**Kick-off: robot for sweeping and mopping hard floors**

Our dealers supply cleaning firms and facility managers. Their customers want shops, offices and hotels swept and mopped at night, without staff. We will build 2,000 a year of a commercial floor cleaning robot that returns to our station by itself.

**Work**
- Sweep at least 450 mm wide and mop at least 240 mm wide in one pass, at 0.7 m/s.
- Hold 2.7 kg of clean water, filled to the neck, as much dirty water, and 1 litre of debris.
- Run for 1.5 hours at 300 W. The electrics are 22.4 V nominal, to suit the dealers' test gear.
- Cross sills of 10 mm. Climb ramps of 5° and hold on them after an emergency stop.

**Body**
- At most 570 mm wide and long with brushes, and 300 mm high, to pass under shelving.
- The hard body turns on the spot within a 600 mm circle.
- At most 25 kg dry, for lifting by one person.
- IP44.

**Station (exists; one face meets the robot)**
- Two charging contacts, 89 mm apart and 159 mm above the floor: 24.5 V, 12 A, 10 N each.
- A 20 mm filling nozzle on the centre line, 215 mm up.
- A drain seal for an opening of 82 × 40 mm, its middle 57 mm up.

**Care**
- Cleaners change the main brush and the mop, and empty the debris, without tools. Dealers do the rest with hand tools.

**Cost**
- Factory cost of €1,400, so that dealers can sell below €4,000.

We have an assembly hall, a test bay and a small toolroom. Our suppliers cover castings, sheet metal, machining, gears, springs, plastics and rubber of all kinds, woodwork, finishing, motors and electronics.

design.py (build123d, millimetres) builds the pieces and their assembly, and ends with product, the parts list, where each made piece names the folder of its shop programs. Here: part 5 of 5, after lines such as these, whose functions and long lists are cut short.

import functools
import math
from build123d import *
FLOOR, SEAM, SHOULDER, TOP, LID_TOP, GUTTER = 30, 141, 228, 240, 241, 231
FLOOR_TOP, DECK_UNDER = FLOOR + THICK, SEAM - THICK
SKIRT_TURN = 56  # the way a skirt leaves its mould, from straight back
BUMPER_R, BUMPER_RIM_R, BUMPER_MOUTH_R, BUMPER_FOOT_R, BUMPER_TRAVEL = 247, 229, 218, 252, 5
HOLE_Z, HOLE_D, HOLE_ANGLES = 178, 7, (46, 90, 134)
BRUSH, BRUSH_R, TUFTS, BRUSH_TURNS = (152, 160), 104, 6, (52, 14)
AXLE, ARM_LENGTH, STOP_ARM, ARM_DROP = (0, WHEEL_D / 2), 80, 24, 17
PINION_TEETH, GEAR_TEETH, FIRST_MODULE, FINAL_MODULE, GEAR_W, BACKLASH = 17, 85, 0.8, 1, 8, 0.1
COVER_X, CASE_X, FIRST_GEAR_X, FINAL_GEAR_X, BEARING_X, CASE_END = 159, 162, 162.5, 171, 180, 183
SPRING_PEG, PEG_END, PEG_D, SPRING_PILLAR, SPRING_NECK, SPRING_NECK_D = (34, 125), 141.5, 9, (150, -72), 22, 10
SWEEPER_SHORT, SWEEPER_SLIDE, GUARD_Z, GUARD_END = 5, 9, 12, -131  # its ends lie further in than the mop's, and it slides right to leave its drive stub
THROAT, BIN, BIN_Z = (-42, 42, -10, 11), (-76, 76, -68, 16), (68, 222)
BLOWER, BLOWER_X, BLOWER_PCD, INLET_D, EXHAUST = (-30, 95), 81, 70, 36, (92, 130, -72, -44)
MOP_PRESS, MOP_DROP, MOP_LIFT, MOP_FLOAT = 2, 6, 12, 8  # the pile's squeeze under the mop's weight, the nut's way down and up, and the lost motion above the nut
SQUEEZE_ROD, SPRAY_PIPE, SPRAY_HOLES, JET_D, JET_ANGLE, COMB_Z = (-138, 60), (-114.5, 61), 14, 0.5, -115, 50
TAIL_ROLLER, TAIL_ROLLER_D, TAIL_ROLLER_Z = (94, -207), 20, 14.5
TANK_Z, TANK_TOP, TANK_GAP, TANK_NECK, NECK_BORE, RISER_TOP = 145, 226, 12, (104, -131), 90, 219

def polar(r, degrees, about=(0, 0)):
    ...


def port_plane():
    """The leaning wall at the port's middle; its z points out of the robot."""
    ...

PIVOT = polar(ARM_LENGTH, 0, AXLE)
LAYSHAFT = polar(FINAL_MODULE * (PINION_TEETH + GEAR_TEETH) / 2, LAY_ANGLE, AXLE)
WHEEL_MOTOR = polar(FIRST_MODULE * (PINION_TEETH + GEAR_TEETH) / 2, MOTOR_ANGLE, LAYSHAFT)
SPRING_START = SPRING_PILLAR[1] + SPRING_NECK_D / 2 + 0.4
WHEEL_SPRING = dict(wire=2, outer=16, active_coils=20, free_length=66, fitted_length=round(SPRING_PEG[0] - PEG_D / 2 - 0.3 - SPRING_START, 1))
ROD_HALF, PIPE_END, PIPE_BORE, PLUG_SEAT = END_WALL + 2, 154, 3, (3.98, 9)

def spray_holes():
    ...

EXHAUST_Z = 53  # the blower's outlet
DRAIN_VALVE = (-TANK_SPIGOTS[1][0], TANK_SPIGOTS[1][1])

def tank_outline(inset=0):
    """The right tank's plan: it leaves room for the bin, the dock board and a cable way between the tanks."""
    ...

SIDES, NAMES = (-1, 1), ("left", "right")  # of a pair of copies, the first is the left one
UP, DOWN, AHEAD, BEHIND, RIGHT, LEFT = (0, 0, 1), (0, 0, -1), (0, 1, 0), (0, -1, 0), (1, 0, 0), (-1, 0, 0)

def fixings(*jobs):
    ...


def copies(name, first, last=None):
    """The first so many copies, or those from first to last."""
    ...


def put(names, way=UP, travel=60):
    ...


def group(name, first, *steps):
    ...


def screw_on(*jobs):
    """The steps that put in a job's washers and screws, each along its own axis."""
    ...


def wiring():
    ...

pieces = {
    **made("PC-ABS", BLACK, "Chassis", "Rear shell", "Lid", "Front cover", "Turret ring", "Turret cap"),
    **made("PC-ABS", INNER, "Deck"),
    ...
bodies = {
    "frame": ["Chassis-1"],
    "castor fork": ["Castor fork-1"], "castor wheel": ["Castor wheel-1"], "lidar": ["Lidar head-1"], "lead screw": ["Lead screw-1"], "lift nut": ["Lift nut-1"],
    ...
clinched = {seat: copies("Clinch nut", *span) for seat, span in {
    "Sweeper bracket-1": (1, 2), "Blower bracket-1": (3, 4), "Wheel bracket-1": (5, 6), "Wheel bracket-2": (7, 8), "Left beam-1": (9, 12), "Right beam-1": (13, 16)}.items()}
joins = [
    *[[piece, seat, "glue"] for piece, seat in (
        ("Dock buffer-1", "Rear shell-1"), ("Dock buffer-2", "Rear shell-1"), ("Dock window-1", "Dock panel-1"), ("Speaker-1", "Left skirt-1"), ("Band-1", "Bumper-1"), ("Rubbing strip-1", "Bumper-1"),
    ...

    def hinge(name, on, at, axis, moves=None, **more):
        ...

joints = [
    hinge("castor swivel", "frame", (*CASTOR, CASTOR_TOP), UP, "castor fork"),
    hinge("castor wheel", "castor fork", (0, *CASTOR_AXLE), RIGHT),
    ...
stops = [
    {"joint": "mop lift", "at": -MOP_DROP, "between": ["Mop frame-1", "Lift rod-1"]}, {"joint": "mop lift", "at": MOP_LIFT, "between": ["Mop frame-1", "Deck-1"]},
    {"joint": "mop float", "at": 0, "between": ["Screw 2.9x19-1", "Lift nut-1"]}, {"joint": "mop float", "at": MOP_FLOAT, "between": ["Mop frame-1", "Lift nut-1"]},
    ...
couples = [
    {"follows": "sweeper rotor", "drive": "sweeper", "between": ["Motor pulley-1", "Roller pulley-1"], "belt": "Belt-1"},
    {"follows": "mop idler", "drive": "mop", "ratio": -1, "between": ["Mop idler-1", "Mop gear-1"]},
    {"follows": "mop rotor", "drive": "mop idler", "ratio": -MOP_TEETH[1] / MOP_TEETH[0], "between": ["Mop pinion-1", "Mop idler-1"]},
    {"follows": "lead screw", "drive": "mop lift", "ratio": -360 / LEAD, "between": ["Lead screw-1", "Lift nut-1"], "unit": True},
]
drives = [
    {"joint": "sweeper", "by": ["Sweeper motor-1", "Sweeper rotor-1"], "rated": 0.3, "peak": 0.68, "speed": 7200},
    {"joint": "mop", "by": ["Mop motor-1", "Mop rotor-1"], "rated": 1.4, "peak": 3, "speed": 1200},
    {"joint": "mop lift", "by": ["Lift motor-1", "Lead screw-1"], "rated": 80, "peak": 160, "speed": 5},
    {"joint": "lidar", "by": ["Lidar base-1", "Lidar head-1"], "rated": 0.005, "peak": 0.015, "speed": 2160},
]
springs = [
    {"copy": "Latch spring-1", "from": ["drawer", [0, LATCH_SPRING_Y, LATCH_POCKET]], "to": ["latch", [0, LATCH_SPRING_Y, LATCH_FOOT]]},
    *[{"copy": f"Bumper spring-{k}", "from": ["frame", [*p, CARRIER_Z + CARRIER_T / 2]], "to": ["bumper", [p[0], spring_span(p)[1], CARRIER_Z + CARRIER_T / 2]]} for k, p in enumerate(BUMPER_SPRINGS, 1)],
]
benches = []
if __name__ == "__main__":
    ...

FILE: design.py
    # what the left and the right side have alike
    for k, (side, name) in enumerate(zip(SIDES, NAMES), 1):
        arm, cover, skirt, panel, window = (f"{name.title()} {piece}-1" for piece in ("arm", "arm cover", "skirt", "rear panel", "rear window"))
        one = lambda *names: [f"{piece}-{k}" for piece in names]
        two = lambda piece: [f"{piece}-{k}", f"{piece}-{k + 2}"]
        out, inward, x = (side, 0, 0), (-side, 0, 0), side * BEARING_X
        bushes, races, rings, pins, clips = map(two, ("Bush", "Wheel bearing", "Wheel bearing ring", "Pivot pin", "E-clip"))
        brackets = [f"Wheel bracket-{k}", f"{name.title()} beam-1"]
        tufts, soft_arms = (copies(piece, TUFTS * (k - 1) + 1, TUFTS * k) for piece in ("Tuft", "Brush arm"))
        nuts, inside = copies("Clip nut", 8)[k - 1::2], (*polar(1, 90 + side * SKIRT_TURN), 0)
        bodies.update({
            f"{name} arm": [arm, cover, *bushes, *races, *one("Wheel motor", "Lip seal"), *fixings(f"{name} case", f"{name} motor", f"{name} peg")],
            f"{name} wheel": [*one("Axle", "Final gear", "Bearing spacer", "Wheel hub", "Tyre"), *rings, *fixings(f"{name} gear", f"{name} hub")],
            f"{name} layshaft": one("Layshaft", "First gear"),
            f"{name} rotor": one("Wheel rotor", "Motor pinion"),
            f"{name} tail roller": one("Tail roller"),
            f"{name} brush": [*one("Brush shaft", "Brush hub"), *soft_arms, *tufts, *fixings(f"{name} brush")]})
        joins += [[window, panel, "glue"], [*one("Rear sensor"), window, "glue"], [*one("Tyre", "Wheel hub"), "overmould"],
                  *[join for tuft, soft in zip(tufts, soft_arms) for join in ([tuft, soft, "glue"], [soft, *one("Brush hub"), "glue"])],
                  [*one("Motor pinion", "Wheel rotor"), "glue"], [*one("First gear", "Layshaft"), "press"], [bushes[0], cover, "press"],
                  *[[piece, arm, "press"] for piece in (bushes[1], *races, *one("Lip seal"))], *[[clip, pin, "snap"] for clip, pin in zip(clips, pins)],
                  *[[clip, wall, "clamp"] for clip, wall in zip(nuts, (skirt, skirt, panel, panel))]]
        joints += [hinge(f"{name} arm", "frame", (x, *PIVOT), RIGHT, range=[0, ARM_DROP], lifted=True),
                   *[hinge(f"{name} {part}", f"{name} arm", (x, *at), RIGHT) for part, at in (("wheel", AXLE), ("layshaft", LAYSHAFT), ("rotor", WHEEL_MOTOR))],
                   hinge(f"{name} tail roller", "frame", (side * TAIL_ROLLER[0], TAIL_ROLLER[1], TAIL_ROLLER_Z), RIGHT),
                   hinge(f"{name} brush", "frame", (side * BRUSH[0], BRUSH[1], FLOOR), UP)]
        stops += [{"joint": f"{name} arm", "at": at, "between": [arm, stop]} for at, stop in ((0, brackets[1]), (ARM_DROP, pins[1]))]
        couples += [{"follows": f"{name} layshaft", "drive": f"{name} wheel", "ratio": -GEAR_TEETH / PINION_TEETH, "between": one("Layshaft", "Final gear")},
                    {"follows": f"{name} rotor", "drive": f"{name} layshaft", "ratio": -GEAR_TEETH / PINION_TEETH, "between": one("Motor pinion", "First gear")}]
        drives += [{"joint": f"{name} wheel", "by": one("Wheel motor", "Wheel rotor"), "rated": 2.5, "peak": 6, "speed": 720, "brake": True},
                   {"joint": f"{name} brush", "by": one("Brush motor", "Brush shaft"), "rated": 0.2, "peak": 0.5, "speed": 900}]
        springs += [{"copy": f"Wheel spring-{k}", "from": ["frame", [side * SPRING_PILLAR[0], SPRING_START, SPRING_PEG[1]]],
                     "to": [f"{name} arm", [side * SPRING_PILLAR[0], SPRING_START + WHEEL_SPRING["fitted_length"], SPRING_PEG[1]]]}]
        benches += [
            group(f"{name} layshaft", one("Layshaft"), put(one("First gear"), inward, 20)),
            group(f"{name} motor", one("Wheel motor", "Wheel rotor"), put(one("Motor pinion"), out, 20)),
            group(f"{name} cover", cover, put(bushes[0], out, 20), put(f"@{name} motor", inward, 30), *screw_on(f"{name} motor")),
            group(f"{name} wheel", one("Wheel hub"), {"put": one("Tyre"), "in_place": "poured"}),  # the tyre is injected round the hub
            *[group(bracket, bracket, put(clinched[bracket], UP, 10)) for bracket in brackets],
            group(f"{name} module", arm, put(bushes[1], inward, 40), put([races[0], rings[0]], inward, 40), put(one("Axle"), inward, 70), put(one("Bearing spacer"), out, 40), put([races[1], rings[1]], out, 40),
                  put(one("Lip seal"), out, 30), put(one("Final gear"), inward, 30), *screw_on(f"{name} gear"), put(f"@{name} layshaft", inward, 40), put(f"@{name} cover", inward, 30), *screw_on(f"{name} case", f"{name} peg"),
                  put("@" + brackets[0], inward, 30), put("@" + brackets[1], out, 30), put(pins, out, 40), put(clips, UP, 8), put(f"@{name} wheel", out, 40), *screw_on(f"{name} hub")),
            group(f"{name} panel", panel, put(window, AHEAD, 30), put(one("Rear sensor"), AHEAD, 30), put(nuts[2:], AHEAD, 20)),
            group(f"{name} skirt", skirt, put(nuts[:2], inside, 20), *([put("Speaker-1", (*polar(1, 55.5), 0), 30)] if side < 0 else [])),
            group(f"{name} brush", one("Brush hub"), put(soft_arms, DOWN, 20), put(tufts, DOWN, 20))]

    def roller(name, tube, sleeve, first_plug, *more):
        return group(name, tube, put(sleeve, RIGHT, 290), put(f"Roller plug-{first_plug}", LEFT, 20), put(f"Roller plug-{first_plug + 1}", RIGHT, 20), *more)

    def bearing(k, way):
        return put([f"Roller bearing-{k}", f"Roller bearing ring-{k}"], way, 30)

    def tank(name, k):
        return group(f"{name} tank", f"{name.title()} tank base-1", put(f"{name.title()} tank-1", UP, 90), put(f"Float switch-{k}", UP, 100), put(f"Float nut-{k}", DOWN, 20), put(f"Tank cap-{k}", UP, 20))

    OUT_OF_PORT, INTO_PORT = tuple(port_plane().z_dir), tuple(-port_plane().z_dir)
    order = [
        *benches,
        roller("sweeper roller", "Sweeper tube-1", "Bristles-1", 1, put("Sweeper idle stub-1", RIGHT, 20), bearing(2, RIGHT)),
        group("drive stub", "Sweeper stub-1", bearing(1, LEFT), put("Roller pulley-1", LEFT, 20)),
        roller("mop roller", "Roller tube-1", "Mop cloth-1", 3, put("Mop stub-1", LEFT, 20), put("Idle stub-1", RIGHT, 20), bearing(3, LEFT), bearing(4, RIGHT), put("Mop gear-1", LEFT, 20)),
        group("trough", "Trough-1", put("Strainer-1", UP, 20)),
        group("drain valve", "Drain valve-1", put("Drain seal-1", UP, 20)),
        group("housing", "Sweeper housing-1", put("Throat seal-1", UP, 20)),
        group("guard", "Sweeper guard-1", put("Sweeper strip-1", DOWN, 20)),
        group("sweeper drive", "Sweeper bracket-1", put(clinched["Sweeper bracket-1"], UP, 10), put(["Sweeper motor-1", "Sweeper rotor-1"], RIGHT, 40), *screw_on("sweeper motor"), put("Motor pulley-1", LEFT, 20)),
        group("blower", "Blower bracket-1", put(clinched["Blower bracket-1"], UP, 10), put(["Blower gasket-1", *copies("Blower spacer", 3)], RIGHT, 20), put("Blower-1", RIGHT, 20), *screw_on("blower"), put("Inlet seal-1", LEFT, 20)),
        group("mop drive", "Mop plate-1", put(["Mop motor-1", "Mop rotor-1"], RIGHT, 40), *screw_on("mop motor"), put(["Mop pinion-1", "Idler pin-1"], LEFT, 20), *screw_on("idler pin"),
              put("Mop idler-1", LEFT, 20), put("Mop gear cover-1", LEFT, 30), *screw_on("mop cover")),
        group("mop", "Mop frame-1", put(copies("Insert", 9, 12), DOWN, 10), put("Squeeze rod-1", RIGHT, 300), put("Spray pipe-1", RIGHT, 300), put("Pipe plug-1", LEFT, 20), put("Magnet-1", UP, 10), put(copies("Lift rod", 2), DOWN, 120), put("Comb-1", DOWN, 30), *screw_on("comb"),
              {"put": ["@mop drive"], "path": [[0, 0, 3], [-120, 0, 0]]}, *screw_on("mop plate", "plate tie"), put("@mop roller", DOWN, 70), put("@trough", DOWN, 40), *screw_on("trough"),
              put("Lift nut-1", UP, 20), put("Waste pump-1", UP, 80), *screw_on("lift nut", "waste pump")),
        group("deck", "Deck-1", put(["Lift motor-1", "Lead screw-1"], DOWN, 30), put(["Lift sensor-1", "Clean pump-1", "Camera-1"], DOWN, 30), put("@drain valve", DOWN, 30), *screw_on("hung"), put("@mop", DOWN, 70), *screw_on("rods")),
        tank("dirty", 1), tank("clean", 2),
        group("dock panel", "Dock panel-1", put("Dock window-1", BEHIND, 10), put(copies("Charging pad", 2), BEHIND, 30), put("Dock board-1", AHEAD, 30), *screw_on("dock board")),
        group("rear shell", "Rear shell-1", put(["Fill port-1", *copies("Dock buffer", 2)], OUT_OF_PORT, 30), put("Port nut-1", INTO_PORT, 12), {"put": ["Fill valve-1"], "path": [[round(9.4 * v, 2) for v in INTO_PORT], [0, 0, -110]]},
              put(["Main switch-1", "Lid latch-1"], UP, 50), put(["Switch nut-1", "Latch nut-1"], DOWN, 40)),
        group("bumper", "Bumper-1", put(["Band-1", "Rubbing strip-1"], AHEAD, 260), put("Front window-1", BEHIND, 30),
              *[put(f"Front sensor-{k}", (*polar(-1, angle), 0), 20) for k, angle in enumerate(HOLE_ANGLES, 1)], put("Bumper carrier-1", BEHIND, 60), *screw_on("carrier"), put(copies("Bumper spring", 2), BEHIND, 20)),
        group("bin lid", "Bin lid-1", put("Bin seal-1", DOWN, 30)),
        group("console", "Console-1", put(copies("Magnet", 2, 5), DOWN, 10)),
        group("bin", "Bin-1", put("Filter-1", UP, 160), put("@bin lid", UP, 40)),
        group("top", "Front cover-1", put(["Diffuser-1", *copies("Key", 2)], DOWN, 30), put("Key board-1", DOWN, 30), put("Stop button-1", UP, 40), put("Stop nut-1", DOWN, 30), put(["Lidar base-1", "Lidar head-1"], DOWN, 60),
              put([*copies("Hinge base", 2), *copies("Hinge leaf", 2)], DOWN, 30), put("Lid-1", UP, 30), put("Strike plate-1", DOWN, 20), *screw_on("key board", "lidar", "hinge bases", "hinge leaves"),
              put("Turret ring-1", UP, 40), put("Turret cap-1", UP, 40), put("Turret inlay-1", UP, 10)),
        group("drawer", "Drawer face-1", put("Drawer tray-1", AHEAD, 30), put("Latch spring-1", UP, 60), put("Latch-1", BEHIND, 30), *screw_on("latch")),
        group("battery", "Battery-1", put("Battery pad-1", UP, 10)),
        {"put": ["Chassis-1"]}, put(copies("Insert", 8), DOWN, 10),
        put(["Castor stem-1", "Castor fork-1", "Castor wheel-1"], DOWN, 60), put("Castor washer-1", UP, 20), put("Castor nut-1", UP, 20),
        put([*copies("Cliff sensor", 2), *copies("Infrared sensor", 4), "Exhaust pad-1"], UP, 30), put([*copies("Brush motor", 2), *copies("Brush shaft", 2)], UP, 40), put("Base plate-1", DOWN, 40), put("@housing", DOWN, 60),
        put([*copies("Tail fork", 2), *copies("Tail roller", 2)], DOWN, 20), *screw_on("cliff sensors", "base plate", "tail rollers", "brush motors", "housing"),
        put(copies("Spring post", 2), UP, 120), *screw_on("posts"),
        put("@drive stub", DOWN, 50), put("@sweeper drive", UP, 120), {"put": ["Belt-1"], "in_place": "threaded"},  # slipped over the pulleys while the motor is pushed forward
        put("Belt guard-1", DOWN, 70), *screw_on("belt guard"),
        put("@blower", UP, 120), put("@left module", UP, 150), put("@right module", UP, 150), *screw_on("floor"),
        put(copies("Wheel spring", 2), UP, 30),  # hung on the pegs only
        put("@deck", UP, 150), *screw_on("deck"),  # now that the deck steadies the posts, the springs' rear hooks are pulled round them, from behind the beams
        put("@drawer", BEHIND, 70),
        put([*copies("Infrared sensor", 5, 6), "Main board-1", "Computer-1", "Battery plug-1"], UP, 100), *screw_on("battery plug", "drop sensors", "boards"),
        put("@dirty tank", UP, 120), put("@clean tank", UP, 120), put("@dock panel", BEHIND, 40), *screw_on("tanks", "dock panel"),
        put("@rear shell", UP, 110), *screw_on("shell"), {"put": ["@bumper"], "path": [[0, 0, 12], [0, 20, 0], [0, 0, 210]]}, *screw_on("pins"),
        {"put": copies("Bumper sensor", 2), "path": [[0, -8, 0], [0, 0, 50]]}, *screw_on("slot sensors"), put("Drip tray-1", UP, 50),
        put("@bin", UP, 180), put("@top", UP, 50), *screw_on("cover"), put("@console", UP, 50),
        put("@battery", DOWN, 120), put("Battery hatch-1", DOWN, 20), *screw_on("hatch"),

        put("@left panel", BEHIND, 60), put("@right panel", BEHIND, 60), *[put(f"@{name} skirt", (*polar(1, side * SKIRT_TURN - 90), 0), 70) for side, name in zip(SIDES, NAMES)],
        *screw_on("tabs"), put(fixings("upper tabs"), DOWN, 130),
        {"put": ["@sweeper roller"], "path": [[SWEEPER_SLIDE - 0.5, 0, 0], [0, 0, -70]]}, put("@guard", DOWN, 40), *screw_on("guard"),
        put("@left brush", DOWN, 20), put("@right brush", DOWN, 20), *screw_on("left brush", "right brush"),
    ]
    # The main switch under the lid works the pack's on/off input: off, the pack's own transistors leave every rail dead, and so it is fitted and shipped.
    # Rails:  BAT  22.4 V from the pack, 20 A fuse, 2.5 mm2 wires; the pads charge it with 24.5 V and 12 A through the dock board's transistor switch,
    #              which leaves them dead until the controller has seen the station.
    #         VM   BAT behind the stop relay (30 A), 14 A in work, with a 28 V clamp; the stop button's closed contact feeds the relay's coil through a 0.2 A resettable fuse.
    #         5V   3 A from a step-down converter on BAT, behind a 2 A fuse, so that controller, computer and sensors stay on after a stop.
    # On VM, with current-limiting drivers of their own, each on a 5-way 10 A plug (supply, speed, direction, Hall pulses):
    #         left and right wheel 2.2 A, 5 A peak; sweeper 2.3 A, 5 A peak; mop 1.8 A, 4 A peak; blower 5.4 A.
    # Each wheel motor's brake is held off by VM: a stop, a blown fuse or the main switch applies it, with 2.5 N m at the wheel (0.11 m from full speed; it holds on 17 degrees).
    # On VM, each behind a resettable fuse and switched by a MOSFET with a freewheel diode: left and right brush (0.5 A, with a shunt that shows a stall), clean pump, waste pump, drain valve (0.75 A).
    # The left brush's socket has its poles reversed, so that two like motors both sweep inward.
    # On VM through an H-bridge that limits at 1.4 A: lift, whose worm locks.
    # On 5V, to the controller's inputs: six cliff, two drop and two bumper sensors, two floats, lift sensor, keys, dock; front range and rear range on one I2C bus; speaker by a MOSFET.
    # The computer has 5V and a serial line of 3.3 V from the main board; lidar and camera hang on its USB sockets. Each cable has the name of its socket in PLUGS.
    cables = wiring()

    jet = (spray_holes()[0], *polar(2.6, JET_ANGLE, SPRAY_PIPE))
    flows = [  # dust up the chimney to the filter; air from the filter through the blower; clean water to a jet (0.05 bar in work, more when jets block); dirty water through the drain valve
        {"of": "air", "bar": 0.05, "in": [0, 0, 61], "out": [30, -30, 180], "bore": 10},
        {"of": "air", "bar": 0.05, "in": [BIN[1] - 1, *BLOWER], "out": [EXHAUST[0] + 19, sum(EXHAUST[2:]) / 2, EXHAUST_Z + 1], "bore": 10},
        {"of": "water", "bar": 0.5, "in": [PIPE_END - 1, *SPRAY_PIPE], "out": list(jet), "bore": 0.8 * JET_D},
        {"of": "water", "bar": 0.01, "in": [*DRAIN_VALVE, TANK_Z], "out": [DRAIN_VALVE[0], DRAIN_VALVE[1] - 27, DECK_UNDER - 41], "bore": 6}]

    product = {
        "name": "Purgobot commercial floor cleaning robot",
        "yearly": 2000,
        "pieces": pieces, "bodies": bodies, "joins": joins, "joints": joints, "stops": stops, "couples": couples, "drives": drives, "springs": springs, "cables": cables, "order": order,
        "rolls": {"along": list(AHEAD), "wheels": [["left wheel", "Tyre-1"], ["right wheel", "Tyre-2"], ["castor wheel", "Castor wheel-1"]]},
        "show": [
            {"move": {"mop lift": -MOP_PRESS}, "seconds": 0.2}, {"move": {"mop lift": -MOP_DROP, "mop float": MOP_DROP - MOP_PRESS}, "seconds": 0.3},
            {"move": {"roll": 400, "sweeper": -2160, "mop": -1440, "left brush": -720, "right brush": 720, "lidar": 1440}, "seconds": 3, "steady": True},
            {"move": {"bumper": -BUMPER_TRAVEL, "mop lift": -MOP_PRESS, "mop float": 0}, "seconds": 0.3},
            {"move": {"roll": 0, "bumper": 0, "mop lift": MOP_LIFT, "lidar": 2160}, "seconds": 1.6},
            {"move": {"lid": 80}, "seconds": 1}, {"move": {"lid": 0, "mop lift": 0}, "seconds": 1}],
        "carries": [{"on": ["Clean tank base-1"], "newtons": 30}],
        "tools": [{"on": "Clean tank base-1", "at": [*(round(v) for v in tuple(tank_outline().center())[:2]), (TANK_Z + TANK_TOP) / 2], "payload_kg": 2.7}],  # a tank full to its neck
        "spec": {"grams": 22000, "volts": 22.4, "watts": 300, "ip": 44, "run_hours": 1.5, "flows": flows},
    }
